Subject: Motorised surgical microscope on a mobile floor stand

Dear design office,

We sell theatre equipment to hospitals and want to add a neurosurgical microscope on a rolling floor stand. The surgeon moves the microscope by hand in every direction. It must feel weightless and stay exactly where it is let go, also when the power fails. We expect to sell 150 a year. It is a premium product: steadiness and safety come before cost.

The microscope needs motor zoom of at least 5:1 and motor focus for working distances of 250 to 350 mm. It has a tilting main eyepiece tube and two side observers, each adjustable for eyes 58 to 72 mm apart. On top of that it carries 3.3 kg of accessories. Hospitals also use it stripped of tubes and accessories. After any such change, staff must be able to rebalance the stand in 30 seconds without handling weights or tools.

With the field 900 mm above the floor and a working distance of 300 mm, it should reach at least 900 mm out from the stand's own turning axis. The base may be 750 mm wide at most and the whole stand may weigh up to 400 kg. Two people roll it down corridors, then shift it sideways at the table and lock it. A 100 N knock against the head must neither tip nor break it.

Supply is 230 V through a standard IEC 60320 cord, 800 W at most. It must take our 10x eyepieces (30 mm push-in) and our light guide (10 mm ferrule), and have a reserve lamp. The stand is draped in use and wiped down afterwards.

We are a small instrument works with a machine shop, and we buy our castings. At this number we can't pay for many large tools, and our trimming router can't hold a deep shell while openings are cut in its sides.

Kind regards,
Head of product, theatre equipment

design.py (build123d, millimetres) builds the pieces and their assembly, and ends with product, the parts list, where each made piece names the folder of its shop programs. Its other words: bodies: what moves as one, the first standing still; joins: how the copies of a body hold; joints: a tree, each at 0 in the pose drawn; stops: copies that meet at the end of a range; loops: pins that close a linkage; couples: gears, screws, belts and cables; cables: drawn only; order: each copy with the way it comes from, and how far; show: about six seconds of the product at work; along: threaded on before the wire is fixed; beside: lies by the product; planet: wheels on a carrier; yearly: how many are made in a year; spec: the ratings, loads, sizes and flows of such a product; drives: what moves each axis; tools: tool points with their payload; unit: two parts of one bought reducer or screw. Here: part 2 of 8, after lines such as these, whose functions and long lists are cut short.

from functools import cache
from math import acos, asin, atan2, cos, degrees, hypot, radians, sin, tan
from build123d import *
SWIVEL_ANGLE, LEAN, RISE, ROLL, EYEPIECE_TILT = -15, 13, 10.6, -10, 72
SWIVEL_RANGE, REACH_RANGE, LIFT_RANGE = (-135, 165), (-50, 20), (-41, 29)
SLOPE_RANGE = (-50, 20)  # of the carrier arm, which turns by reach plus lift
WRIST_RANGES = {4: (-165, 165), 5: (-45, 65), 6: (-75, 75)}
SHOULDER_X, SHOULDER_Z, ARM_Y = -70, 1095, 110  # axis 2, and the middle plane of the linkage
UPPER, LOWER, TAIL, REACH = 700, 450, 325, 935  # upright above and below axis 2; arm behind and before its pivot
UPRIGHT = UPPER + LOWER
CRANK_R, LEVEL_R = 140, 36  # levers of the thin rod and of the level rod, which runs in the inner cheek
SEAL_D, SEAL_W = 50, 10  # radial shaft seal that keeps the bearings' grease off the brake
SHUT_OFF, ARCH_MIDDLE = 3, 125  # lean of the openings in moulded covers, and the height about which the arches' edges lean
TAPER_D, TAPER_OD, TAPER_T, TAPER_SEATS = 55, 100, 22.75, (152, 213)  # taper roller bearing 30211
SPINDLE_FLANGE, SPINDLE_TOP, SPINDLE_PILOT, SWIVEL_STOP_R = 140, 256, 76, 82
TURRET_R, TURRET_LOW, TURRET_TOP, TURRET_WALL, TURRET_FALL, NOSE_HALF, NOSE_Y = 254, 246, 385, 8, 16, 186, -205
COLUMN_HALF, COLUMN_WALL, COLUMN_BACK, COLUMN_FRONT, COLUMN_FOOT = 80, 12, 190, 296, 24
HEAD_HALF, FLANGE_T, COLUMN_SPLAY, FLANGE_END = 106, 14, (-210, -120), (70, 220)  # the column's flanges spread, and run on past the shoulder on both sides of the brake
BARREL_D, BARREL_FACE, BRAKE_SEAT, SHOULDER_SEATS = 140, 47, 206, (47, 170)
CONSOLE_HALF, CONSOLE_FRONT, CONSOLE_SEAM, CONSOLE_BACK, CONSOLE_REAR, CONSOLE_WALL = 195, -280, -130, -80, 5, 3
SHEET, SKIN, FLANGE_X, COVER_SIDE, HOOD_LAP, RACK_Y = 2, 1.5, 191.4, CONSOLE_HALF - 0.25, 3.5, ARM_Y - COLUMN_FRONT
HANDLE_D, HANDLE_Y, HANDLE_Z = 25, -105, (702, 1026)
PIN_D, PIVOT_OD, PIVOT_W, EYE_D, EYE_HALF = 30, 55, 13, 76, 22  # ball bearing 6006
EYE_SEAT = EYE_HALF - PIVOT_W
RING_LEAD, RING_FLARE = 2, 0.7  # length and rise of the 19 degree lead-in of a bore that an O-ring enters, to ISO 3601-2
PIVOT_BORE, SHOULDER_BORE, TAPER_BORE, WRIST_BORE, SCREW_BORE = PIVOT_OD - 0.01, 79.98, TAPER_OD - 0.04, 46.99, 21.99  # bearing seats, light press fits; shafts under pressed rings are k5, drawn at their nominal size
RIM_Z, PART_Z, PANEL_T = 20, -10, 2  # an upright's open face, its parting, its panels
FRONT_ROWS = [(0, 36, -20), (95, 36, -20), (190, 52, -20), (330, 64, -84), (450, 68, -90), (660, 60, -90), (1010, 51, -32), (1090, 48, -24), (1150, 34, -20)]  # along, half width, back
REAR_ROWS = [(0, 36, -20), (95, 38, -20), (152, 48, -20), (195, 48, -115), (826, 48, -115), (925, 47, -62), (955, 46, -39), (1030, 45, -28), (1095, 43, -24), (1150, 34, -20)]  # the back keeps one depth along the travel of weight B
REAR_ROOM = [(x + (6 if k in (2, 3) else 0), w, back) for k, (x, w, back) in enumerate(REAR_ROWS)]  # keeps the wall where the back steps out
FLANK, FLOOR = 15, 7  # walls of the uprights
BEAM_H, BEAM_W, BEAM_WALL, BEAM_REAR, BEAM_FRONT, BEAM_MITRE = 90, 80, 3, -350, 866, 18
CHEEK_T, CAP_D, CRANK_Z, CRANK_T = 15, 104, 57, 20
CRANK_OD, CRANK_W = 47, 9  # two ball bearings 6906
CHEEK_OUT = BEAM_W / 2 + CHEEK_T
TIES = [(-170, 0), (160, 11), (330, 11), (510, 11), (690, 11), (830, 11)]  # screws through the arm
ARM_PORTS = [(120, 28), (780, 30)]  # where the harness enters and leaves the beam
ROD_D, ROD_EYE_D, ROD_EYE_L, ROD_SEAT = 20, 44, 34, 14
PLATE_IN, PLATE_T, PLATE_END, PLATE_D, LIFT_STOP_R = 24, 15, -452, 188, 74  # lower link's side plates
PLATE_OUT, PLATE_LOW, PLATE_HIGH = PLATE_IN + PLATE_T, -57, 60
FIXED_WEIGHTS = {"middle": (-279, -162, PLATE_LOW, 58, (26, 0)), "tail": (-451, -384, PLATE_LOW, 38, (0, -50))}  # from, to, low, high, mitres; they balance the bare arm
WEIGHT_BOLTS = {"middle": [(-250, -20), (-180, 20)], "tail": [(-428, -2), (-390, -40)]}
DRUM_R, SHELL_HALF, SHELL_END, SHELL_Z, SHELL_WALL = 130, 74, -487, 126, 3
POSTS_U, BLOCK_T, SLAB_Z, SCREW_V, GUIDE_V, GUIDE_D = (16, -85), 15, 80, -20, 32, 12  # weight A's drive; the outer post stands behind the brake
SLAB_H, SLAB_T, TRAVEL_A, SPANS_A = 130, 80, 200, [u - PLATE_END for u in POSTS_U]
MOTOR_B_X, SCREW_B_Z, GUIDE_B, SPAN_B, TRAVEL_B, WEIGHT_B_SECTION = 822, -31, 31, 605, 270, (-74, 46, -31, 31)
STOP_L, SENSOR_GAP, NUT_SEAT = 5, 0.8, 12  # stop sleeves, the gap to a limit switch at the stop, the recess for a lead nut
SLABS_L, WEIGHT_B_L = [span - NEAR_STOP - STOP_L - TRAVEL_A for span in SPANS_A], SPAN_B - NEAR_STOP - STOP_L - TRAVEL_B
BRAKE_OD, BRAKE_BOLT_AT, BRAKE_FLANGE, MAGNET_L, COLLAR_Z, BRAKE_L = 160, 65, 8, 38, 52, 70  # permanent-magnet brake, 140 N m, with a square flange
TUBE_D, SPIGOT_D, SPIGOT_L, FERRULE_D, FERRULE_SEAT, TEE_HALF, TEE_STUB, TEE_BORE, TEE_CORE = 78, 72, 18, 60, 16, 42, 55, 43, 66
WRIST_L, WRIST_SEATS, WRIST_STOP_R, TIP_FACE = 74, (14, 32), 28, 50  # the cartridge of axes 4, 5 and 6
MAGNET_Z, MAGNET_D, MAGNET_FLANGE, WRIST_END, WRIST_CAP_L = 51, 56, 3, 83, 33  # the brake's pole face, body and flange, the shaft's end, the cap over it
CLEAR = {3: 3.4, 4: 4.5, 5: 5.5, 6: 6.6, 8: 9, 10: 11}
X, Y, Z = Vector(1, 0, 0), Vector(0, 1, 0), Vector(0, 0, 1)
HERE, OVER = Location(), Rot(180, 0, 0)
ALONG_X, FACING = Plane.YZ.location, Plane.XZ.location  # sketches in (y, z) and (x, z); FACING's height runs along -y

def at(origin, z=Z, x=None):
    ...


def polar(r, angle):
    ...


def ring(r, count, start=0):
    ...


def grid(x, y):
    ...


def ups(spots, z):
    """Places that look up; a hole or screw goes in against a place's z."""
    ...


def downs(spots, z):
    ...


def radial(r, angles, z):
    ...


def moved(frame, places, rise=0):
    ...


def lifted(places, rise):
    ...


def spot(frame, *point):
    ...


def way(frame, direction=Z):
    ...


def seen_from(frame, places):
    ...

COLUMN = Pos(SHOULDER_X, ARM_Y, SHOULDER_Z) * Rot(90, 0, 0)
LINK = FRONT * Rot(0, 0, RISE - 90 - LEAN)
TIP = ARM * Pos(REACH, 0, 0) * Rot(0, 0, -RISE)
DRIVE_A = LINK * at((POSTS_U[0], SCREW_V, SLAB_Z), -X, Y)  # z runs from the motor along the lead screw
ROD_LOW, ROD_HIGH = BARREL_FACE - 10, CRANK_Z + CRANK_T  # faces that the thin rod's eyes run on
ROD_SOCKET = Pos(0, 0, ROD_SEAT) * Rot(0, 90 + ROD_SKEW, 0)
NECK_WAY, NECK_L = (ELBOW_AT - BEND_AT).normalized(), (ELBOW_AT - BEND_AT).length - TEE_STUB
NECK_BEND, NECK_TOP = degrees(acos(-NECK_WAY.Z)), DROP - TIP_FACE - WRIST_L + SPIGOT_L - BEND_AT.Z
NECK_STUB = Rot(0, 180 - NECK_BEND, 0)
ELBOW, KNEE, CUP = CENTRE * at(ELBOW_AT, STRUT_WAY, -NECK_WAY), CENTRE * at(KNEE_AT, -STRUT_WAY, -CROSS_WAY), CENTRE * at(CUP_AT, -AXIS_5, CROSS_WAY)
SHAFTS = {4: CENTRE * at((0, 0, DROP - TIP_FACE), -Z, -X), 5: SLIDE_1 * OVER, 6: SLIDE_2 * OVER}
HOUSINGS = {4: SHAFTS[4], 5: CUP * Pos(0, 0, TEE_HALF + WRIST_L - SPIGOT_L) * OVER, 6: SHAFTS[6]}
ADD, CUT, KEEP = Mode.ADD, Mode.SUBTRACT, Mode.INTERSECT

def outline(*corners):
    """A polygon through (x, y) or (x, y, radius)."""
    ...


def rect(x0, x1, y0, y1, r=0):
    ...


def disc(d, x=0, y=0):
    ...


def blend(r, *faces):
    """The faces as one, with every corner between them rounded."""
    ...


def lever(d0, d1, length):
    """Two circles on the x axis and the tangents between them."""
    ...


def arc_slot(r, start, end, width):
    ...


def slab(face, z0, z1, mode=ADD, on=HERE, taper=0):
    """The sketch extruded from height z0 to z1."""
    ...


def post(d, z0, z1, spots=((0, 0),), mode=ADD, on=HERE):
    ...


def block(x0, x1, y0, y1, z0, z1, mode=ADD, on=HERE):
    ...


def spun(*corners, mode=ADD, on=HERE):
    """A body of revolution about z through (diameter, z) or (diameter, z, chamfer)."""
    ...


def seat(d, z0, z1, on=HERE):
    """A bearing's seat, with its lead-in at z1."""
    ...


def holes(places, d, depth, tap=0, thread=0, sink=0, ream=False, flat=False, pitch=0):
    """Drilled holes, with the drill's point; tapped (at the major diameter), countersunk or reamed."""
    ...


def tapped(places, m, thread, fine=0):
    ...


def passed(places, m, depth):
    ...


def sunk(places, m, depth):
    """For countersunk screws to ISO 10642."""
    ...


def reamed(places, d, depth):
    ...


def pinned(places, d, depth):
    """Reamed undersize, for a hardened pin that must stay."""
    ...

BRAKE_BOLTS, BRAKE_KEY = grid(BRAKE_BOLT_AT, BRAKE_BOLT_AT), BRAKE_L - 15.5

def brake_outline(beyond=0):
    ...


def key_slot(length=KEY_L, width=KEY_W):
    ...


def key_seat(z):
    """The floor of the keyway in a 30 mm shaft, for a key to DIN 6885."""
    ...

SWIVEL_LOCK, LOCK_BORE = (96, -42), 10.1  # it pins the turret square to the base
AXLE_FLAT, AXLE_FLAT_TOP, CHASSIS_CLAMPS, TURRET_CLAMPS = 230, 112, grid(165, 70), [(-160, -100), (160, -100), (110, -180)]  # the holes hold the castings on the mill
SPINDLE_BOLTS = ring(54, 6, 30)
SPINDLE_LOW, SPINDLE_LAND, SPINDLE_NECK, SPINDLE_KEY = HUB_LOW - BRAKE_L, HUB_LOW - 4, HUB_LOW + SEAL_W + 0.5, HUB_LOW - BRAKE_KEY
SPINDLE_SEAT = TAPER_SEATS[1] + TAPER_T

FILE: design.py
@cache
def make_spindle():
    with BuildPart() as spindle:
        spun((14, SPINDLE_LOW), (PIN_D, SPINDLE_LOW, 1), (PIN_D, SPINDLE_LAND), (SEAL_D, SPINDLE_LAND, 2), (SEAL_D, SPINDLE_NECK), (TAPER_D, SPINDLE_NECK, 1.5), (TAPER_D, SPINDLE_SEAT), (70, SPINDLE_SEAT), (70, 240),
             (SPINDLE_FLANGE, 240, 1), (SPINDLE_FLANGE, SPINDLE_TOP, 1), (SPINDLE_PILOT - 0.04, SPINDLE_TOP), (SPINDLE_PILOT - 0.04, SPINDLE_TOP + 4, 1), (14, SPINDLE_TOP + 4))
        slab(key_slot(), 0, 5, CUT, key_seat(SPINDLE_KEY))
        sunk(downs(SPINDLE_BOLTS, 240), 10, 17)
        pinned(radial(SPINDLE_FLANGE / 2, [0], 248), 8, 22)
    return spindle.part


FOOT_Y = TURRET_TOP - SHOULDER_Z
COLUMN_BOLTS = [at((x, FOOT_Y + COLUMN_FOOT, z), Y, X) for x in (-41, 41) for z in (224, 274)]
SKIRT_SCREWS = [at((side * COVER_SIDE, -147, 298), X * side, Y) for side in (-1, 1)]
TURRET_WAY = (60, -150)  # the lead of brake 1 comes up here
COLUMN_DOWELS = [at((x, FOOT_Y, 249), Y, X) for x in (-20, 20)]
LOCK_BOSS, LOCK_SHANKS = (258, 381.5), {"swivel": 140, "lift": 105}


def turret_plan(inset):
    r, nose = TURRET_R - inset, NOSE_HALF - inset
    half = [(nose, NOSE_Y + inset, 30 - inset), (nose, CONSOLE_SEAM + 0.4 * inset, 10 + inset), (r, -52 + 0.4 * inset, 110 - inset), (r, r, r)]
    return outline(*half, *[(-x, y, radius) for x, y, radius in half[::-1]])


def turret_dome(inset):
    """Level under the console, and falling away behind it."""
    top = TURRET_TOP - inset
    with BuildPart() as dome:
        slab(turret_plan(inset), TURRET_LOW, TURRET_TOP + 1, taper=1.2)
        slab(outline((-300, top), (CONSOLE_BACK, top, 60), (300, top - (300 - CONSOLE_BACK) * tan(radians(TURRET_FALL))), (300, 400), (-300, 400)), -300, 300, CUT, ALONG_X)
        fillet([e for e in dome.edges() if e.bounding_box().min.Z > TURRET_LOW + 1 and abs(e.position_at(0).X + e.position_at(1).X) + abs(e.center().Y - CONSOLE_BACK) > 20], 10 - inset)
    return dome.part


@cache
def turret_body():
    with BuildPart() as body:
        add(turret_dome(0))
        block(-FLANGE_X, FLANGE_X, -160, -134, TURRET_LOW, 312)  # pads for the console cover
        slab(disc(36, *SWIVEL_LOCK), TURRET_TOP - 20, LOCK_BOSS[1], taper=3)
    return body.part


@cache
def turret_room():
    under = TURRET_TOP - TURRET_WALL
    with BuildPart() as room:
        add(turret_dome(TURRET_WALL))
        post(SPINDLE_FLANGE, SPINDLE_TOP - 2, under, mode=CUT)
        for angle in (30, 90, 150, 222, 270):  # ribs
            slab(outline((60, 275), (260, 350), (260, under), (60, under)), -4, 4, CUT, Rot(0, 0, angle) * FACING)
        block(SHOULDER_X - 70, SHOULDER_X + 70, -200, -95, TURRET_TOP - 30, under, CUT)  # under the column
        for side in (-1, 1):
            block(side * 182 - 10, side * 182 + 10, -160, -134, 285, under, CUT)
        post(34, LOCK_BOSS[0], TURRET_TOP, [SWIVEL_LOCK], CUT)
        post(SPINDLE_PILOT - 4, SPINDLE_TOP - 3, 340)
        slab(rect(-14, 14, SPINDLE_TOP - 3, 335, 0), 25, 75, on=Rot(0, 0, 300) * ALONG_X)  # slot for the brake's lead
    return room.part


@cache
def make_turret():
    with BuildPart() as turret:
        add(turret_body())
        add(turret_room(), mode=CUT)
        post(SPINDLE_FLANGE + 2, SPINDLE_TOP - 3, SPINDLE_TOP, mode=CUT)
        post(SPINDLE_PILOT, SPINDLE_TOP, SPINDLE_TOP + 6, mode=CUT)
        tapped(downs(SPINDLE_BOLTS, SPINDLE_TOP), 10, 22)
        tapped(moved(COLUMN, COLUMN_BOLTS, -COLUMN_FOOT), 10, 23)
        pinned(moved(COLUMN, COLUMN_DOWELS), 10, 17)
        holes(ups([SWIVEL_LOCK], LOCK_BOSS[1]), 16.5, LOCK_BOSS[1] - LOCK_BOSS[0] - 22)
        tapped(downs([SWIVEL_LOCK], LOCK_BOSS[0]), 16, 26, fine=1.5)
        holes(ups([TURRET_WAY], TURRET_TOP), 16, TURRET_WALL + 2)
        passed(ups(TURRET_CLAMPS, TURRET_TOP), 6, TURRET_WALL + 1)
        tapped(lifted(SKIRT_SCREWS, FLANGE_X - COVER_SIDE), 4, 9)
    return turret.part


ANCHOR_BOLTS = ring(56, 4)
RACK_SCREWS = [(side * (half - 2 - FLANGE_T / 2), z - SHOULDER_Z) for side in (-1, 1) for half, z in ((COLUMN_HALF, 586), (COLUMN_HALF, 872), (HEAD_HALF, 998))]
BACK_SCREWS = [(x, z - SHOULDER_Z) for x in (-45, 45) for z in (450, 660, 870)]
COLUMN_PART, COLUMN_CORE, COLUMN_CLAMPS = COLUMN_BACK + 6, 72, [(x, y) for x in (-20, 20) for y in (-580, -160)]  # the holes hold the casting on the mill
LUG_X, LUG_HALF, HANDLE_GRIP = SHEET - FLANGE_X - SHOULDER_X, 17, (54, 28)  # two lugs reach out to the console's flange and carry the handle; the screws' length in them
HANDLE_LUGS = [at((LUG_X, z - SHOULDER_Z, ARM_Y - HANDLE_Y), X, Z) for z in HANDLE_Z]
HANDLE_SEATS = [lug * Pos(0, 0, grip) for lug, grip in zip(HANDLE_LUGS, HANDLE_GRIP)]


def column_edge(inset, low, high):
    """One side of the column, from the foot upward."""
    return [(COLUMN_HALF - inset, low, 4), (COLUMN_HALF - inset, COLUMN_SPLAY[0], 60), (HEAD_HALF - inset, COLUMN_SPLAY[1], 60), (HEAD_HALF - inset, high, 4)]


@cache
def column_casting():
    """A channel with a foot, a barrel for the shoulder's bearings, a pad for its brake and two lugs for the handle."""
    top, end_z = FLANGE_END
    with BuildPart() as casting:
        edge = column_edge(0, FOOT_Y - 2, BRAKE_OD / 2 + 5)
        web = outline(*edge, *[(-x, y, r) for x, y, r in edge[::-1]])
        slab(web, COLUMN_PART, COLUMN_BACK + COLUMN_WALL, taper=2)
        for side in (-1, 1):
            corners = column_edge(2, FOOT_Y + 12, top) + column_edge(2 + FLANGE_T, FOOT_Y + 12, top)[::-1]
            slab(outline(*[(side * x, y, r) for x, y, r in corners[::side]]), COLUMN_PART, COLUMN_FRONT + 2, taper=1)
        slab(outline((-80, COLUMN_FRONT + 2), (top, end_z), (top + 1, end_z), (top + 1, COLUMN_FRONT + 3), (-80, COLUMN_FRONT + 3)), -HEAD_HALF, HEAD_HALF, CUT, ALONG_X)
        slab(web, COLUMN_PART, COLUMN_BACK, taper=2)
        slab(brake_outline(1), COLUMN_PART, BRAKE_SEAT + 2, taper=2)
        slab(rect(6 - COLUMN_HALF, COLUMN_HALF - 6, FOOT_Y - 1.9, FOOT_Y + COLUMN_FOOT + 3, 3), COLUMN_PART, COLUMN_FRONT - 2, taper=1)
        for seat_place in HANDLE_SEATS:
            x, y, z = seat_place.position
            slab(rect(LUG_X - 2, x + 2, y - LUG_HALF, y + LUG_HALF, 4), COLUMN_PART, z + LUG_HALF, taper=1.5)
        slab(disc(BARREL_D + 6), COLUMN_PART, BARREL_FACE - 2, taper=1.2)
    return casting.part


@cache
def make_column():
    with BuildPart() as column:
        add(column_casting())
        post(COLUMN_CORE, BARREL_FACE - 2, BRAKE_SEAT + 2, mode=CUT)
        post(BARREL_D + 10, BARREL_FACE - 2, BARREL_FACE, mode=CUT)
        slab(brake_outline(2), BRAKE_SEAT, BRAKE_SEAT + 2, CUT)
        block(-HEAD_HALF, HEAD_HALF, FOOT_Y, 0, COLUMN_FRONT, COLUMN_FRONT + 2, CUT)
        for seat_place in HANDLE_SEATS:
            x, y, _ = seat_place.position
            block(LUG_X - 3, LUG_X, y - LUG_HALF, y + LUG_HALF, COLUMN_PART, COLUMN_FRONT, CUT)
            slab(rect(x, x + 20, y - LUG_HALF - 10, y + LUG_HALF + 10, 9.99), BRAKE_SEAT, COLUMN_FRONT, CUT)  # seat of the screw's head
        for lug, grip in zip(HANDLE_LUGS, HANDLE_GRIP):
            passed([lug * OVER], 8, grip + 1)
        block(-COLUMN_HALF, COLUMN_HALF, FOOT_Y - 2, FOOT_Y, COLUMN_BACK, COLUMN_FRONT, CUT)
        slab(rect(-60, 60, FOOT_Y + COLUMN_FOOT, FOOT_Y + COLUMN_FOOT + 22, 10), 212, COLUMN_FRONT, CUT)  # seat of the screws' heads
        seat(SHOULDER_BORE, -SHOULDER_SEATS[0] - 16, -BARREL_FACE, OVER)
        seat(SHOULDER_BORE, SHOULDER_SEATS[1], BRAKE_SEAT)
        reamed([p * OVER for p in COLUMN_DOWELS], 10.03, COLUMN_FOOT + 2)
        tapped(downs(ANCHOR_BOLTS, BARREL_FACE), 8, 18)
        tapped(ups(BRAKE_BOLTS, BRAKE_SEAT), 8, 19)
        tapped(ups(RACK_SCREWS, COLUMN_FRONT), 5, 12)
        tapped(downs(BACK_SCREWS, COLUMN_BACK), 5, 14)
        passed(downs(COLUMN_CLAMPS, COLUMN_BACK), 6, COLUMN_WALL + 1)
        passed(COLUMN_BOLTS, 10, COLUMN_FOOT + 1)
    return column.part


def half_width(rows, x):
    (x0, w0, _), (x1, w1, _) = next((a, b) for a, b in zip(rows, rows[1:]) if x <= b[0])
    return w0 + (w1 - w0) * (x - x0) / (x1 - x0)


REACH_POST_D, REACH_BUFFER_D, REACH_BUFFER_Z, LOCK_R = 25, 40, (-16, 9), 95  # the buffers meet the front upright's flank
REACH_STOPS = [tuple(spot(Rot(0, 0, 90 + LEAN + end), x, -half_width(FRONT_ROWS, LOWER + x) - REACH_BUFFER_D / 2, 0))[:2] for end, x in zip(REACH_RANGE, (100, -100))]


@cache
def make_anchor_plate():  # holds the outer bearing, the thin rod, the stops and the transport lock
    with BuildPart() as plate:
        slab(blend(15, disc(150), Rot(0, 0, 180) * lever(90, 44, CRANK_R), Rot(0, 0, 90) * lever(70, 34, LOCK_R), rect(0, 146, -62, 54, 20)), ROD_LOW, BARREL_FACE)
        post(74, ROD_LOW, BARREL_FACE, mode=CUT)
        sunk(downs(ANCHOR_BOLTS, ROD_LOW), 8, 11)
        sunk(ups(REACH_STOPS, BARREL_FACE), 10, 11)
        tapped(downs([(-CRANK_R, 0)], ROD_LOW), 10, 13)
        tapped(downs([(0, LOCK_R)], ROD_LOW), 16, 14, fine=1.5)
    return plate.part


@cache
def make_reach_stop():
    with BuildPart() as stop:
        spun((0, REACH_BUFFER_Z[0] - 1), (REACH_POST_D, REACH_BUFFER_Z[0] - 1, 1), (REACH_POST_D, ROD_LOW, 0.3), (0, ROD_LOW))
        tapped([Pos(0, 0, ROD_LOW)], 10, 23)
    return stop.part


@cache
def make_transport_lock(shank):  # index plunger, drawn back; axes 1, 2 and 3 have one each
    with BuildPart() as plunger:
        spun((0, -shank), (16, -shank, 0.8), (16, 0), (0, 0))
        with BuildSketch():
            RegularPolygon(9.5, 6, major_radius=False)
        extrude(amount=8)
        spun((0, 8), (10, 8), (10, 16), (20, 16), (20, 30), (31, 37), (31, 45, 3), (0, 45))
    return plunger.part


SHAFT_BOLTS = ring(42, 6, 30)
SHAFT_BORE, SHAFT_NECK, SHAFT_END, SHAFT_KEY = 18, 199, BRAKE_SEAT + BRAKE_L, BRAKE_SEAT + BRAKE_KEY
SHAFT_SEAT, SPACER_L = 49.98, SHOULDER_SEATS[1] - SHOULDER_SEATS[0] - 16  # g6: the shaft slides into its bearings, and the nut clamps both inner rings through the spacer
SHAFT_THREAD = {"male": True, "d": 50, "pitch": 1.5, "from": [0, 0, SHAFT_NECK], "to": [0, 0, 185]}


@cache
def make_shoulder_shaft():
    with BuildPart() as shaft:
        spun((SHAFT_BORE, EYE_HALF - 4), (43.96, EYE_HALF - 4, 1), (43.96, EYE_HALF), (110, EYE_HALF, 1), (110, 36, 1), (58, 36), (58, BARREL_FACE), (SHAFT_SEAT, BARREL_FACE), (SHAFT_SEAT, SHAFT_NECK, 1.2),
             (PIN_D, SHAFT_NECK), (PIN_D, SHAFT_END, 1), (SHAFT_BORE, SHAFT_END))
        slab(key_slot(), 0, 5, CUT, key_seat(SHAFT_KEY))
        sunk(ups(SHAFT_BOLTS, 36), 8, 15)
    return shaft.part


@cache
def make_shoulder_spacer():  # its collar keeps it near the middle of the barrel until the shaft picks it up
    with BuildPart() as spacer:
        spun((50.2, 0, 1.2), (57, 0, 0.3), (57, SPACER_L / 2 - 10), (COLUMN_CORE - 4, SPACER_L / 2 - 10, 1), (COLUMN_CORE - 4, SPACER_L / 2 + 10, 1), (57, SPACER_L / 2 + 10), (57, SPACER_L, 0.3), (50.2, SPACER_L, 0.3))
    return spacer.part


# ---------------------------------------------------------------- uprights
def upright_body(rows):
    """Widest at the parting, with an eye at each end."""
    def section(x, w, back):
        foot = w - 1 + 0.06 * (back - PART_Z)
        return ALONG_X * Pos(0, 0, x) * outline((5 - w, RIM_Z), (-w, PART_Z), (-foot, back, 7), (foot, back, 7), (w, PART_Z), (w - 5, RIM_Z))
    with BuildPart() as body:
        loft([section(*row) for row in rows], ruled=True)
        for x in (0, UPRIGHT):
            spun((0, -EYE_HALF - 2), (EYE_D - 1, -EYE_HALF - 2), (EYE_D, PART_Z), (EYE_D - 2, EYE_HALF + 2), (0, EYE_HALF + 2), on=Pos(x, 0, 0))
    return body.part


def upright_room(rows, top=RIM_Z + 4):
    with BuildPart() as room:
        loft([ALONG_X * Pos(0, 0, x) * rect(FLANK - w, w - FLANK, back + FLOOR, top, 3) for x, w, back in rows[1:-1]], ruled=True)
    return room.part


def bearing_eye(x=0):
    """Two seats for 6006 bearings, with a shoulder between them."""
    post(48, -EYE_HALF - 2, EYE_HALF + 2, [(x, 0)], CUT)
    for side in (HERE, OVER):
        seat(PIVOT_BORE, EYE_SEAT, EYE_HALF, Pos(x, 0, 0) * side)
        post(EYE_D + 1, EYE_HALF, EYE_HALF + 2, [(x, 0)], CUT, side)


def panel_screws(rows, stations):
    return [(x, side * (half_width(rows, x) - 10.5)) for x in stations for side in (-1, 1)]


BRIDGE = (LOWER - 65, LOWER + 115)  # the front upright is closed here, for the shoulder shaft
PANELS = {"front": (FRONT_ROWS, BRIDGE[1] + 1, 1104, (580, 815, 1086)), "foot": (FRONT_ROWS, 85, BRIDGE[0] - 1, (200, 365)), "rear": (REAR_ROWS, 467, 1104, (480, 785, 1080)), "weight": (REAR_ROWS, 85, 465, (200, 450))}
PANEL_SCREWS = {name: panel_screws(rows, stations) for name, (rows, _, _, stations) in PANELS.items()}
HOSE_PORT = Pos(990, 8, -37) * OVER
BRAKE_PORT = Pos(250, 0, -49) * OVER
DRIVE_PORT = Pos(890, 14, -94) * OVER
GUIDE_PORT, LIFT_LOCK_R = Pos(LOWER + 70, 0, -89) * OVER, 102
BLOCK_SCREWS = [(x, y) for x in (MOTOR_B_X - BLOCK_T / 2, MOTOR_B_X - SPAN_B - BLOCK_T / 2) for y in (-18, 18)]


FRONT_CLAMPS = [(50, -20), (50, 20), (UPRIGHT - 46, 0)]  # these holes hold the casting on the mill; link and carrier arm cover them


@cache
def front_casting():
    with BuildPart() as casting:
        add(upright_body(FRONT_ROWS))
        slab(outline(*[(x, side * (half_width(FRONT_ROWS, x) - 7), 5) for x, side in ((BRIDGE[0], -1), (BRIDGE[1], -1), (BRIDGE[1], 1), (BRIDGE[0], 1))]), RIM_Z - 2, EYE_HALF + 2, taper=3)
    return casting.part


@cache
def front_room(top=RIM_Z + 4):
    with BuildPart() as room:
        add(upright_room(FRONT_ROWS, top))
        block(BRIDGE[0] - 0.5, BRIDGE[1] + 0.5, -70, 70, 0, top, CUT)
    return room.part


@cache
def make_front_upright():
    with BuildPart() as upright:
        add(front_casting())
        add(front_room(), mode=CUT)
        block(*BRIDGE, -70, 70, EYE_HALF, EYE_HALF + 2, CUT)
        bearing_eye(UPRIGHT)
        for side in (HERE, OVER):
            post(EYE_D + 1, EYE_HALF, EYE_HALF + 2, mode=CUT, on=side)
        post(PIN_D, -EYE_HALF, EYE_HALF, mode=CUT)
        post(44, -1, EYE_HALF, [(LOWER, 0)], CUT)
        tapped(moved(Pos(LOWER, 0, 0), ups(SHAFT_BOLTS, EYE_HALF)), 8, 17)
        reamed(ups([(LOWER + LOCK_R, 0)], EYE_HALF), LOCK_BORE, 12)  # for the transport locks
        reamed(downs([(LIFT_LOCK_R, 0)], FRONT_ROWS[1][2]), LOCK_BORE, 15)
        tapped(ups(PANEL_SCREWS["front"] + PANEL_SCREWS["foot"], RIM_Z), 4, 10)
        reamed([at((-EYE_D / 2, 0, 0), -X, Z)], 8, 70)
        holes(lifted([HOSE_PORT, BRAKE_PORT, GUIDE_PORT], 5), 22, 22)
        passed(ups(FRONT_CLAMPS, RIM_Z), 6, 2 * EYE_HALF + 2)
    return upright.part


@cache
def make_rear_upright():
    with BuildPart() as upright:
        add(upright_body(REAR_ROWS))
        add(upright_room(REAR_ROOM), mode=CUT)
        bearing_eye()
        bearing_eye(UPRIGHT)
        tapped(ups(PANEL_SCREWS["rear"] + PANEL_SCREWS["weight"], RIM_Z), 4, 10)
        passed(downs(BLOCK_SCREWS, REAR_ROWS[3][2]), 5, FLOOR + 1)
        holes([DRIVE_PORT], 22, 27)
    return upright.part


@cache
def make_panel(name):
    rows, start, end, _ = PANELS[name]
    edge = [(x, half_width(rows, x) - 5) for x in (start, *[row[0] for row in rows if start < row[0] < end], end)]
    with BuildPart() as panel:
        slab(outline(*[(x, -w) for x, w in edge], *edge[::-1]), RIM_Z, RIM_Z + PANEL_T)
        post(CLEAR[4], RIM_Z, RIM_Z + PANEL_T, PANEL_SCREWS[name], CUT)
    return panel.part


@cache
def make_boss_cap():
    with BuildPart() as cap:
        revolve(FACING * outline((27, 0), (30, 0), (30, 12, 7), (0, 14), (0, 12), (27, 10, 5)), Axis.Z)
    return cap.part


@cache
def make_spacer():  # between two bearings, and between a bearing and a cheek
    with BuildPart() as spacer:
        spun((PIN_D + 0.1, 0, 0.3), (36, 0, 0.3), (36, 2 * EYE_SEAT, 0.3), (PIN_D + 0.1, 2 * EYE_SEAT, 0.3))
    return spacer.part


# ---------------------------------------------------------------- lower link and counterweights
LIFT_BUFFER_D = 26
LIFT_STOPS = [polar(LIFT_STOP_R, 90 + LEAN - RISE - end + side * degrees(asin((FRONT_ROWS[0][1] + LIFT_BUFFER_D / 2) / LIFT_STOP_R))) for end, side in zip(LIFT_RANGE, (1, -1))]
BRAKE_3 = Pos(0, 0, -PLATE_OUT) * OVER
POST_BOLTS = {side: [(u - BLOCK_T / 2, v) for v in (-42, 42)] for side, u in zip((1, -1), POSTS_U)}
SHELL_POST, SHELL_ENTRY = polar(104, 10), (-55, 82)
END_T_A = 20
END_BOLTS = [at((PLATE_END - END_T_A, v, side * (PLATE_IN + PLATE_T / 2)), -X, Y) for side in (1, -1) for v in (-25, 25)]
SHELL_SCREWS = [(PLATE_END - END_T_A / 2, -40), (PLATE_END - END_T_A / 2, 14), SHELL_POST]
PIN_LOCKS = [at((-TAIL, PLATE_LOW + 17, side * (PLATE_IN + PLATE_T / 2)), -Y, X) for side in (1, -1)]


FIXED_BOLTS = WEIGHT_BOLTS["middle"] + WEIGHT_BOLTS["tail"]


@cache
def make_fixed_weight(name):
    start, end, low, high, mitres = FIXED_WEIGHTS[name]
    first, last = [(high - low) / 2 * tan(radians(mitre)) for mitre in mitres]
    with BuildPart() as weight:
        slab(outline((start - first, low), (end - last, low), (end + last, high), (start + first, high)), -PLATE_IN, PLATE_IN)
        tapped(ups(WEIGHT_BOLTS[name], PLATE_IN) + downs(WEIGHT_BOLTS[name], -PLATE_IN), 8, 17)
    return weight.part


def link_outline(side):
    lugs = [Rot(0, 0, 90) * lever(80, 34, LIFT_LOCK_R), brake_outline()] if side < 0 else []  # for the transport lock and the brake
    return blend(6 if side > 0 else 4, disc(PLATE_D), rect(PLATE_END, 0, PLATE_LOW, PLATE_HIGH), Rot(0, 0, 10) * lever(60, 24, 104), *lugs)


@cache
def make_link_plate(side):  # side 1 lies toward the console
    outward, inward = (ups, downs) if side > 0 else (downs, ups)
    span = lambda a, b: sorted((side * a, side * b))
    with BuildPart() as plate:
        slab(link_outline(side), *span(PLATE_IN, PLATE_OUT))
        post(48, *span(PLATE_IN, PLATE_OUT), mode=CUT)
        seat(PIVOT_BORE, -PLATE_IN - PIVOT_W, -PLATE_IN, OVER if side > 0 else HERE)
        post(PIN_D, *span(PLATE_IN, PLATE_OUT), [(-TAIL, 0)], CUT)
        sunk(outward(LIFT_STOPS, side * PLATE_OUT), 6, PLATE_T + 1)
        sunk(outward(FIXED_BOLTS, side * PLATE_OUT), 8, PLATE_T + 1)
        sunk(inward(POST_BOLTS[side], side * PLATE_IN), 6, PLATE_T + 1)
        sunk(inward([SHELL_POST], side * PLATE_IN), 5, PLATE_T + 1)
        tapped([p * Pos(0, 0, -END_T_A) for p in END_BOLTS if p.position.Z * side > 0], 8, 18)
        passed(lifted([PIN_LOCKS[side < 0]], 17), 6, 17)
        tapped([PIN_LOCKS[side < 0]], 6, 27)
        if side < 0:
            tapped(moved(BRAKE_3, ups(BRAKE_BOLTS, 0)), 8, PLATE_T + 3)
            tapped(downs([(0, LIFT_LOCK_R)], -PLATE_OUT), 16, PLATE_T + 4, fine=1.5)
    return plate.part


@cache
def make_stop_post():
    with BuildPart() as stop:
        spun((0, -PLATE_IN), (16, -PLATE_IN, 0.5), (16, PLATE_IN, 0.5), (0, PLATE_IN))
        tapped([Pos(0, 0, PLATE_IN), OVER * Pos(0, 0, PLATE_IN)], 6, 13)
    return stop.part


@cache
def make_shell_post():
    top = SHELL_Z - SHELL_WALL
    with BuildPart() as stud:
        spun((0, PLATE_OUT), (16, PLATE_OUT, 0.5), (16, top, 0.5), (0, top))
        tapped([Pos(0, 0, top), Pos(0, 0, PLATE_OUT) * OVER], 5, 13)
    return stud.part


BRAKE_PIN_KEY = PLATE_OUT + BRAKE_KEY


@cache
def make_brake_pin():
    with BuildPart() as pin:
        spun((0, 1 - PLATE_OUT), (PIN_D, 1 - PLATE_OUT, 1), (PIN_D, PLATE_OUT + BRAKE_L, 1), (0, PLATE_OUT + BRAKE_L))
        slab(key_slot(), 0, 5, CUT, key_seat(BRAKE_PIN_KEY))
        reamed([at((-PIN_D / 2, 0, 0), -X, Z)], 8, PIN_D + 4)
    return pin.part


@cache
def make_link_pin():
    with BuildPart() as pin:
        spun((0, -PLATE_OUT), (PIN_D - 0.01, -PLATE_OUT, 1), (PIN_D - 0.01, PLATE_OUT, 1), (0, PLATE_OUT))
    return pin.part


# In a drive's frame the lead screw lies on z. Weight A's second slab runs FAR_SLAB to the side.
MOTOR_BOLTS, NUT_BOLTS = ring(14, 4, 45), [(0, -16), (0, 16)]
FAR_SLAB = way(DRIVE_A, Y).dot(way(LINK, -Z)) * 2 * SLAB_Z
GUIDES_A, GUIDES_B = [(GUIDE_V - SCREW_V, 0)], [(-GUIDE_B, 0), (GUIDE_B, 0)]
SENSOR_A, SENSOR_B = (30, 22), (34, 19)
KEEPERS = [(0, -14.5), (0, 14.5)]  # their washers hold the screw's bearing in its seat; all keeper screws are set with thread locker
SLAB_LOW, STRAP_W, STRAP_T = -SLAB_H / 2 - SCREW_V, 60, 6
STRAP_Z, SLAB_BOLTS_Y = [length - SLABS_L[1] / 2 for length in SLABS_L], (-22, 22)
POST_FACE = SLAB_Z - PLATE_OUT


def motor_end(guides, sensor):
    holes([OVER], 22.1, BLOCK_T + 1)
    passed(downs(MOTOR_BOLTS, 0), 3, BLOCK_T + 1)
    reamed(ups(guides, BLOCK_T), GUIDE_D - 0.03, 10)
    tapped(downs([sensor], 0), 8, BLOCK_T + 3, fine=1)


def bearing_end(guides, sensor, t):
    holes([OVER], 18, t + 1)
    seat(SCREW_BORE, -7, 0, OVER)
    tapped(downs(KEEPERS, 0), 4, 9)
    reamed(downs(guides, 0), GUIDE_D, 10)
    tapped(downs([sensor], 0), 8, t + 3, fine=1)


def runs_on(guides, length, nut=True):
    """Bores for the guide bushes and the nut, and the ways between them."""
    for end in (OVER, Pos(0, 0, length)):
        flip = [(x, -y) if end is OVER else (x, y) for x, y in guides]
        holes(moved(end, ups(flip, 0)), 14, length / 2 + 2)
        reamed(moved(end, ups(flip, 0)), 16, 22)
        if nut:
            holes([end], 18, length / 2 + 2)
    if nut:
        post(41, 0, NUT_SEAT, mode=CUT)
        reamed([OVER], 24, NUT_SEAT + 22)
        tapped(downs(NUT_BOLTS, NUT_SEAT), 4, 11)


@cache
def make_rod_post():  # carries motor A, or on the far side the second guide rod
    with BuildPart() as bracket:
        slab(rect(-SCREW_V - 54, -SCREW_V + 54, -POST_FACE, POST_FACE, 5), 0, BLOCK_T)
        motor_end(GUIDES_A, SENSOR_A)
        tapped([at((v - SCREW_V, side * POST_FACE, BLOCK_T / 2), Y * side, X) for _, v in POST_BOLTS[1] for side in (-1, 1)], 6, 12)
    return bracket.part


@cache
def make_end_plate():
    middle, half, low, high = FAR_SLAB / 2, SHELL_Z - SHELL_WALL, -SCREW_V - 57, -SCREW_V + 57
    with BuildPart() as plate:
        slab(outline((low, middle - half, 12), (high, middle - half, 12), (high, middle - 30, 4), (high - 19, middle - 22, 8), (high - 19, middle + 22, 8), (high, middle + 30, 4), (high, middle + half, 12), (low, middle + half, 12)), 0, END_T_A)
        bearing_end([*GUIDES_A, (GUIDES_A[0][0], FAR_SLAB)], SENSOR_A, END_T_A)
        frame = DRIVE_A * Pos(0, 0, SPANS_A[0])
        sunk(seen_from(frame, moved(LINK, END_BOLTS)), 8, END_T_A + 1)
        tapped(seen_from(frame, moved(LINK, ups(SHELL_SCREWS[:2], half) + downs(SHELL_SCREWS[:2], -half))), 5, 12)
    return plate.part


@cache
def make_weight_a(k):  # the inner slab (0) has the nut
    with BuildPart() as weight:
        block(SLAB_LOW, SLAB_LOW + SLAB_H, -SLAB_T / 2, SLAB_T / 2, 0, SLABS_L[k])
        block(SLAB_LOW, SLAB_LOW + STRAP_T, -SLAB_T / 2, SLAB_T / 2, STRAP_Z[k] - STRAP_W / 2 - 0.2, STRAP_Z[k] + STRAP_W / 2 + 0.2, CUT)
        runs_on(GUIDES_A, SLABS_L[k], nut=k == 0)
        tapped([at((SLAB_LOW + STRAP_T, y, STRAP_Z[k]), -X, Y) for y in SLAB_BOLTS_Y], 6, 13)
    return weight.part


STRAP = at((SLAB_LOW + STRAP_T, FAR_SLAB / 2, STRAP_Z[0]), -X, Y)
STRAP_BOLTS = [(side * SLAB_Z + y, 0) for side in (-1, 1) for y in SLAB_BOLTS_Y]


@cache
def make_weight_strap():
    with BuildPart() as strap:
        slab(rect(-112, 112, -STRAP_W / 2, STRAP_W / 2, 5), 0, STRAP_T)
        sunk(ups(STRAP_BOLTS, STRAP_T), 6, STRAP_T + 1)
    return strap.part


BLOCK_LOW = REAR_ROWS[3][2] + FLOOR - SCREW_B_Z


@cache
def make_drive_block(motor):  # ends of weight B's drive
    with BuildPart() as end:
        slab(rect(BLOCK_LOW, 44, -29, 29, 4), 0, BLOCK_T)
        motor_end(GUIDES_B, SENSOR_B) if motor else bearing_end(GUIDES_B, SENSOR_B, BLOCK_T)
        tapped([at((BLOCK_LOW, y, BLOCK_T / 2), -X, Y) for _, y in BLOCK_SCREWS[:2]], 5, 12)
    return end.part


@cache
def make_weight_b():
    with BuildPart() as weight:
        block(*WEIGHT_B_SECTION, 0, WEIGHT_B_L)
        runs_on(GUIDES_B, WEIGHT_B_L)
    return weight.part


@cache
def make_weight_motor():
    with BuildPart() as motor:
        spun((0, -102), (32, -102), (32, -90), (35.8, -90, 1), (35.8, -33), (36, -33), (36, 0, 0.4), (22, 0), (22, 2.5), (8.1, 2.5), (8.1, -7), (0, -7))  # encoder, motor, 27:1 gearbox
        post(3, -7, 0, MOTOR_BOLTS, CUT)
    return motor.part


SHAFT_LOCK, SCREW_JOURNAL = at((8, 0, 18), X, Z), 7.99


@cache
def make_motor_shaft():
    with BuildPart() as shaft:
        post(8, -7, 22)
        block(3, 4, -4, 4, 8, 22, CUT)
    return shaft.part


@cache
def make_lead_screw(span):  # thread drawn plain; the g6 journal slides into its bearing, whose inner ring the keeper screw clamps to the shoulder
    with BuildPart() as screw:
        spun((0, 23), (8, 23), (8, 4), (16, 4, 0.5), (16, span - 4), (11, span - 4), (11, span), (SCREW_JOURNAL, span), (SCREW_JOURNAL, span + 6.8, 0.5), (4, span + 6.8), (4, span - 4), (0, span - 4))
        post(4, -6, 0, mode=CUT, on=SHAFT_LOCK)
    return screw.part


@cache
def make_lead_nut():
    with BuildPart() as nut:
        spun((16, -8), (40, -8), (40, 0), (24, 0), (24, 19, 1), (16, 19))
        post(4.4, -8, 0, NUT_BOLTS, CUT)
    return nut.part


@cache
def make_limit_sensor():
    with BuildPart() as sensor:
        spun((0, -26), (8, -26), (8, 0, 0.5), (0, 0))
    return sensor.part


SHELL_DRAFT, SHELL_SLOT = 1.5, 27


def shell_outline(inset):
    return blend(30 + inset, disc(2 * (DRUM_R - inset)), rect(SHELL_END + inset, 0, inset - SHELL_HALF, SHELL_HALF - inset, 30 - inset))


def shell_body(inset):
    with BuildPart() as body:
        slab(shell_outline(inset), 0, SHELL_Z - inset, taper=SHELL_DRAFT)
        fillet(body.edges().group_by(Axis.Z)[-1], 10 - inset)
    return body.part


def shell_slot():
    """The uprights swing here. Its ends lean, since the mould's halves shut on each other there."""
    with BuildPart() as slot:
        slab(outline((-520, 35), (0, 35), (51, 19), (151, 139), (0, 170), (-520, 170)), 0, SHELL_SLOT, taper=SHUT_OFF)
    return slot.part


@cache
def make_link_shell(side):
    with BuildPart() as seam:
        block(SHELL_END - 1, DRUM_R + 1, -0.6, 0.6, 0, SHELL_Z + 1)
        add(shell_body(0.6), mode=CUT)
    with BuildPart() as shell:
        add(shell_body(0))
        add([shell_body(SHELL_WALL), seam.part], mode=CUT)  # one shell a side
        add(shell_slot(), mode=CUT)
        post(CLEAR[5], SHELL_Z - SHELL_WALL, SHELL_Z, SHELL_SCREWS, CUT)
        if side < 0:
            post(14, SHELL_Z - SHELL_WALL, SHELL_Z, [SHELL_ENTRY], CUT)  # cable entry
            post(17, SHELL_Z - SHELL_WALL, SHELL_Z, [(0, LIFT_LOCK_R)], CUT)
            mirror(about=Plane.XY, mode=Mode.REPLACE)
    return shell.part


# ---------------------------------------------------------------- carrier arm
PIVOTS = [(-TAIL, 0), (0, 0), (REACH, 0)]
LEVEL_SWING = (90 - RISE - SLOPE_RANGE[1] - 4, 90 - RISE - SLOPE_RANGE[0] + 4)
SLOPE_STOP_R, SLOPE_PIN_D, SLOPE_BUFFER_D, SLOPE_POCKET = 62, 16, 30, 18  # a buffered pin in the inner cheek runs in a pocket of the crank; 100 N at the head put 5.5 MPa on the buffer
SLOPE_STOP = polar(SLOPE_STOP_R, 180 - RISE - sum(SLOPE_RANGE) / 2)
BEAM_SLOTS = [(BEAM_REAR - 10, 137 - TAIL), (-82, 140)]


LEVEL_PIN_D, LEVEL_EYE, LEVEL_LOW, LEVEL_T, LEVEL_ROOM = 10, 20, BEAM_W / 2 + 1, 10, 12.2


def level_slot(width, x=0):
    with BuildSketch() as slot:
        SlotArc(Edge.make_circle(LEVEL_R, start_angle=LEVEL_SWING[0], end_angle=LEVEL_SWING[1]), width)
    return Pos(x, 0, 0) * slot.face()


def level_room():
    """The pocket that the level rod swings in: its run, and a sector at each pivot. The slope stop keeps it off their ends."""
    return [rect(-26, REACH + 23, 16, 43, 6), *[level_slot(LEVEL_EYE + 1.4, x) for x in (0, REACH)]]


@cache
def make_beam():
    half = BEAM_W / 2
    with BuildPart() as beam:
        slab(rect(-BEAM_H / 2, BEAM_H / 2, -half, half, 4), BEAM_REAR, REACH, on=ALONG_X)
        slab(rect(BEAM_WALL - BEAM_H / 2, BEAM_H / 2 - BEAM_WALL, BEAM_WALL - half, half - BEAM_WALL, 1), BEAM_REAR, REACH, CUT, ALONG_X)
        block(0, 200, -100, 100, -half, half, CUT, Pos(BEAM_FRONT, 0, 0) * Rot(0, 0, -BEAM_MITRE))
        post(36.2, -half, half, PIVOTS[:2], CUT)
        post(22, -half, 0, ARM_PORTS, CUT)
        for start, end in BEAM_SLOTS:
            slab(rect(start, end, -35, 35, 6), BEAM_H / 2 - BEAM_WALL - 1, BEAM_H / 2, CUT, FACING)
        holes(ups(TIES, half) + downs(TIES, -half), 10.1, BEAM_WALL + 1)
    return beam.part

def cheek_outline():
    band = outline((-300, 12), (60, 62, 1200), (480, 78, 4000), (800, 65, 1500), (REACH, 46), (REACH, -5), (600, 3, 5000), (60, -30, 900), (-170, -94, 300), (-292, -92, 110), (-355, -30))
    return blend(8, band, disc(CAP_D - 2, -TAIL), disc(CAP_D - 2, REACH))


@cache
def make_cheek(side):
    low, high = sorted((side * BEAM_W / 2, side * CHEEK_OUT))
    with BuildPart() as cheek:
        slab(cheek_outline(), low, high)
        fillet(cheek.edges().group_by(Axis.Z)[-1 if side > 0 else 0], 3)
        post(PIN_D, low, high, PIVOTS, CUT)
        if side > 0:
            slab(level_slot(LEVEL_PIN_D + 1), low, high, CUT)
            for face in level_room():
                slab(face, low, low + LEVEL_ROOM, CUT)
            tapped(downs(TIES, low), 5, 10)
            pinned(ups([SLOPE_STOP], high), SLOPE_PIN_D, CHEEK_T + 2)
        else:
            post(22, low, high, ARM_PORTS, CUT)
            passed(downs(TIES, low), 5, CHEEK_T + 0.5)
            holes(downs(TIES, low), 9.5, 3, flat=True)
    return cheek.part


@cache
def make_tie_sleeve():
    with BuildPart() as sleeve:
        spun((6, 0), (10, 0), (10, BEAM_W), (6, BEAM_W))
    return sleeve.part


CAP_STEP = 4.7  # from here out, pin heads and washers carry the O-ring that holds a cap


@cache
def make_arm_pin(top):
    with BuildPart() as pin:
        spun((0, -CHEEK_OUT - 8), (38, -CHEEK_OUT - 8, 0.3), (38, -CHEEK_OUT - CAP_STEP), (41.5, -CHEEK_OUT - CAP_STEP), (41.5, -CHEEK_OUT), (PIN_D - 0.01, -CHEEK_OUT), (PIN_D - 0.01, top - 0.3, 1), (0, top - 0.3))
        tapped([Pos(0, 0, top - 0.3)], 8, 16)
    return pin.part


@cache
def make_pin_washer():
    with BuildPart() as washer:
        spun((9, 0), (41.5, 0, 0.3), (41.5, CAP_STEP), (38, CAP_STEP), (38, 8, 0.3), (17.92, 8), (9, 3.54))
    return washer.part


def pry_notch():
    with BuildPart() as notch:
        slab(rect(-CAP_D / 2 - 1, 4 - CAP_D / 2, -6, 6), 0, 2, taper=3)
    return notch.part


@cache
def make_pivot_cap():
    r = CAP_D / 2
    with BuildPart() as cap:
        revolve(FACING * outline((21.4, 0), (23, 0), (23.3, 14.5, 1.3), (r - 2.6, 7, 3), (r - 2.4, 0), (r, 0), (r - 0.2, 9, 5), (26, 17, 150), (0, 18), (0, 15.5), (19.8, 15, 1.3), (20, 7.5), (21.25, 7.5), (21.25, 4.6)), Axis.Z)
        add(pry_notch(), mode=CUT)
    return cap.part


CRANK_BORE, CRANK_WAY, CRANK_SIDES = CRANK_OD - 0.01, 42, [Pos(0, 0, CRANK_Z) * OVER, Pos(0, 0, ROD_HIGH)]


def crank_outline():
    """The hub, as wide again round the stop's pocket, then narrowing to the thin rod's eye."""
    hub, eye, wide = 55, 24, 50
    with BuildSketch() as sketch:
        add([disc(2 * hub), rect(-wide, 0, -hub, hub), Pos(-wide, 0) * Rot(0, 0, 180) * lever(2 * hub, 2 * eye, CRANK_R - wide)])
    return sketch.face()


def slope_pocket():
    half = (SLOPE_RANGE[1] - SLOPE_RANGE[0]) / 2 - degrees(1 / SLOPE_STOP_R)
    return arc_slot(SLOPE_STOP_R, 180 - half, 180 + half, SLOPE_BUFFER_D + 2)


@cache
def make_crank():
    with BuildPart() as crank:
        slab(crank_outline(), CRANK_Z, ROD_HIGH)
        post(CRANK_WAY, CRANK_Z, ROD_HIGH, mode=CUT)
        for side in CRANK_SIDES:
            seat(CRANK_BORE, -CRANK_W, 0, side)
        slab(slope_pocket(), CRANK_Z, CRANK_Z + SLOPE_POCKET, CUT)
        tapped(downs([(-CRANK_R, 0)], CRANK_Z), 10, CRANK_T + 3)
        pinned(downs([(0, LEVEL_R)], CRANK_Z), LEVEL_PIN_D, 15)
    return crank.part


@cache
def make_rod_eye():
    with BuildPart() as eye:
        spun((16, 0, 0.5), (ROD_EYE_D, 0, 1), (ROD_EYE_D, ROD_EYE_L, 0.5), (24 + 2 * RING_FLARE, ROD_EYE_L), (24, ROD_EYE_L - RING_LEAD), (24, 24.8), (16, 24.8))
        holes([ROD_SOCKET * Pos(0, 0, 24)], ROD_D + 0.1, 9)
    return eye.part


ROD_L = round(hypot(UPPER, ROD_HIGH - ROD_LOW + 2 * ROD_SEAT) - 30.4)


@cache
def make_thin_rod():
    with BuildPart() as rod:
        spun((ROD_D - 4, 0), (ROD_D, 0), (ROD_D, ROD_L), (ROD_D - 4, ROD_L))
    return rod.part


@cache
def make_shoulder_screw(d, length, m, thread, head, height):
    """To ISO 7379; the shoulder seats on z = 0."""
    with BuildPart() as screw:
        spun((0, -thread), (m, -thread, 0.1 * m), (m, 0), (d - 0.04, 0), (d - 0.04, length), (head, length), (head, length + height, 0.5), (0, length + height))
        with BuildSketch(Plane.XY.offset(length + height)):
            RegularPolygon(d / 4, 6, major_radius=False)
        extrude(amount=-height / 2, mode=CUT)
    return screw.part


@cache
def make_rod_cap():
    with BuildPart() as cap:
        revolve(FACING * outline((9.5, -6), (10.75, -6), (10.75, -3.5), (11.8, -3.5), (11.8, 0), (ROD_EYE_D / 2, 0), (ROD_EYE_D / 2, 3, 2), (0, 4.5), (0, 1), (9.5, 1)), Axis.Z)
    return cap.part


@cache
def make_level_rod():  # keeps axis 4 plumb
    with BuildPart() as rod:
        slab(blend(8, rect(0, REACH, -8.5, 6), disc(LEVEL_EYE), disc(LEVEL_EYE, REACH)), 0, LEVEL_T)
        reamed(ups([(0, 0), (REACH, 0)], LEVEL_T), 13.97, LEVEL_T + 3)  # press seats of the needle bearings
    return rod.part


TIP_BOLTS = ring(22, 4, 45)


@cache
def tip_casting():
    with BuildPart() as casting:
        slab(blend(3, disc(98), rect(-38, 38, -TIP_FACE - 1, -15)), -38, 38)
        for side in (HERE, OVER):
            post(56.5, EYE_HALF, 38, mode=CUT, on=side)
        post(48, -38, 38, mode=CUT)
    return casting.part


@cache
def make_tip_housing():
    with BuildPart() as housing:
        add(tip_casting())
        block(-40, 40, -TIP_FACE - 2, -TIP_FACE, -40, 40, CUT)
        for side in (HERE, OVER):
            seat(PIVOT_BORE, EYE_SEAT, EYE_HALF, side)
        pinned(ups([(0, LEVEL_R)], 38), LEVEL_PIN_D, 19)
        tapped(seen_from(TIP, moved(SHAFTS[4], ups(TIP_BOLTS, 0))), 5, 12)
    return housing.part

# ---------------------------------------------------------------- cartridge of axes 4, 5 and 6
BED_BOLTS, CARRIAGE_BOLTS = grid(9, 9), grid(18, 9)
SPIGOT_SCREWS = radial(TUBE_D / 2, (45, 135, 225, 315), WRIST_L - SPIGOT_L / 2)
HOUSING_SCREWS = radial(TUBE_D / 2, (90, 270), 25)
MAGNET_BOLTS, SPIGOT_ROOM = ring(31.5, 4), SPIGOT_L + MAGNET_FLANGE + 0.5
MAGNET_LEAD = radial(TUBE_D / 2, [315], WRIST_L + MAGNET_FLANGE + 3.5)[0]  # the lead leaves the brake's flange outward, clear of shaft and nut
WRIST_THREAD = {"male": True, "d": 20, "pitch": 1, "from": [0, 0, WRIST_END], "to": [0, 0, WRIST_L - 1]}
WRIST_KEY, WRIST_KEY_L = at((0, 8.5, WRIST_L), Y, X), 28


def wrist_stops(axis):
    """The two pins in the housing that the pin in the shaft's flange meets."""
    pin = way(HOUSINGS[axis].inverse() * SHAFTS[axis], X)
    swing = [-end for end in WRIST_RANGES[axis][::-1]] if axis == 4 else WRIST_RANGES[axis]
    return [polar(WRIST_STOP_R, degrees(atan2(pin.Y, pin.X)) + end + side * 2 * degrees(asin(2.25 / WRIST_STOP_R))) for end, side in zip(swing, (-1, 1))]


@cache
def make_wrist_shaft():
    with BuildPart() as shaft:
        spun((10, 0, 0.5), (64, 0, 0.5), (64, 9, 0.5), (31, 9), (31, WRIST_SEATS[0]), (25, WRIST_SEATS[0]), (25, WRIST_SEATS[1] + 11.7, 0.5), (20, WRIST_SEATS[1] + 11.7), (20, WRIST_END, 0.8), (10, WRIST_END))
        slab(key_slot(WRIST_KEY_L, 4), 0, 3, CUT, WRIST_KEY)
        tapped(downs(BED_BOLTS, 0), 4, 7.2)
        sunk(ups(TIP_BOLTS, 9), 5, 10)
        pinned(downs([(WRIST_STOP_R, 0)], 0), 5, 11)
    return shaft.part


@cache
def make_wrist_housing():
    low, high = WRIST_SEATS
    with BuildPart() as housing:
        spun((66, 1), (TUBE_D, 1, 0.5), (TUBE_D, WRIST_L - SPIGOT_L), (SPIGOT_D - 0.04, WRIST_L - SPIGOT_L), (SPIGOT_D - 0.04, WRIST_L, 0.5), (MAGNET_D + 0.05, WRIST_L, 0.5), (MAGNET_D + 0.05, high + 13),
             (WRIST_BORE, high + 13, 0.5), (WRIST_BORE, high), (42, high), (42, low + 12), (WRIST_BORE, low + 12), (WRIST_BORE, low, 0.5), (66, low))
        pinned(downs([p for axis in (4, 5, 6) for p in wrist_stops(axis)], low), 4, 13)
        tapped(lifted(SPIGOT_SCREWS, -3), 4, 10)
        tapped(ups(MAGNET_BOLTS, WRIST_L), 3, 8)
        tapped(HOUSING_SCREWS, 5, 10)
    return housing.part


@cache
def make_wrist_brake():  # magnet and coil, centred in the housing and screwed to its end by their flange
    top = WRIST_L + MAGNET_FLANGE
    with BuildPart() as brake:
        spun((32, MAGNET_Z), (MAGNET_D, MAGNET_Z, 0.3), (MAGNET_D, WRIST_L), (71, WRIST_L), (71, top, 0.3), (35, top), (35, WRIST_L - 1), (32, WRIST_L - 1))
        block(-3.5, 3, -4, 4, -17, -11, on=MAGNET_LEAD)  # outlet of the lead
        sunk(ups(MAGNET_BOLTS, top), 3, MAGNET_FLANGE + 1)
    return brake.part


@cache
def make_wrist_armature():  # drawn closed; released, its flat spring draws it back 0.2; its hub runs through the magnet
    with BuildPart() as armature:
        spun((20, 44), (30, 44), (30, 46), (MAGNET_D - 1, 46), (MAGNET_D - 1, MAGNET_Z), (30, MAGNET_Z), (30, WRIST_L), (20, WRIST_L))
        block(-1.97, 1.97, 8.6, 10.2, WRIST_L - 11, WRIST_L)  # tongue in the shaft's keyway
    return armature.part


@cache
def make_tab_washer():  # MB4 to DIN 5406
    with BuildPart() as washer:
        spun((20.1, 0), (28, 0), (28, 1), (20.1, 1))
        block(-1.95, 1.95, 8.6, 10.3, 0, 1)  # in the keyway
        block(13, 15.2, -2.4, 2.4, 0, 1)
        block(14.2, 15.2, -2.4, 2.4, 0, 5)  # bent up into a slot of the nut
    return washer.part


@cache
def make_wrist_cap():
    with BuildPart() as cap:
        spun((SPIGOT_D, 0, 0.5), (TUBE_D, 0), (TUBE_D, WRIST_CAP_L, 2), (10, WRIST_CAP_L), (10, WRIST_CAP_L - 3), (SPIGOT_D, WRIST_CAP_L - 3))
        passed(moved(Pos(0, 0, SPIGOT_L - WRIST_L), SPIGOT_SCREWS), 4, 4.5)
        holes([Pos(0, 0, SPIGOT_L - WRIST_L) * MAGNET_LEAD], 8, 4.5)
    return cap.part


# ---------------------------------------------------------------- support arm and bracket
TEE_SCREWS = radial(TUBE_D / 2, (45, 135, 225, 315), TEE_HALF - SPIGOT_L / 2)
TEE_PORT = at((-TUBE_D / 2, 0, -5), -X, Z)
TEE_PINS = [at((TEE_STUB - FERRULE_SEAT / 2, side * (TUBE_D / 2 - 1), 0), Y * side, X) for side in (-1, 1)]
FERRULES = [tee * ALONG_X * Pos(0, 0, TEE_STUB) for tee in (ELBOW, KNEE)]
FERRULE_PINS = seen_from(FERRULES[1], moved(KNEE, TEE_PINS) + moved(CUP, TEE_PINS))
NECK_PORT, NECK_BORE = at((-TUBE_D / 2, 0, 2), -X, Z), FERRULE_D - 3  # the ferrule's shoulder is narrow, so that it leaves no fin where it runs out in the sleeve
NECK_MITRE = Plane(origin=(0, 0, 0), z_dir=Z - way(NECK_STUB))


@cache
def neck_body():
    with BuildPart() as sleeve:
        post(TUBE_D, -40, NECK_TOP + 1)
        split(bisect_by=NECK_MITRE, keep=Keep.TOP)
    with BuildPart() as body:
        post(TUBE_D, -40, NECK_L + 1, on=NECK_STUB)
        split(bisect_by=NECK_MITRE, keep=Keep.BOTTOM)
        add(sleeve.part)
    return body.part
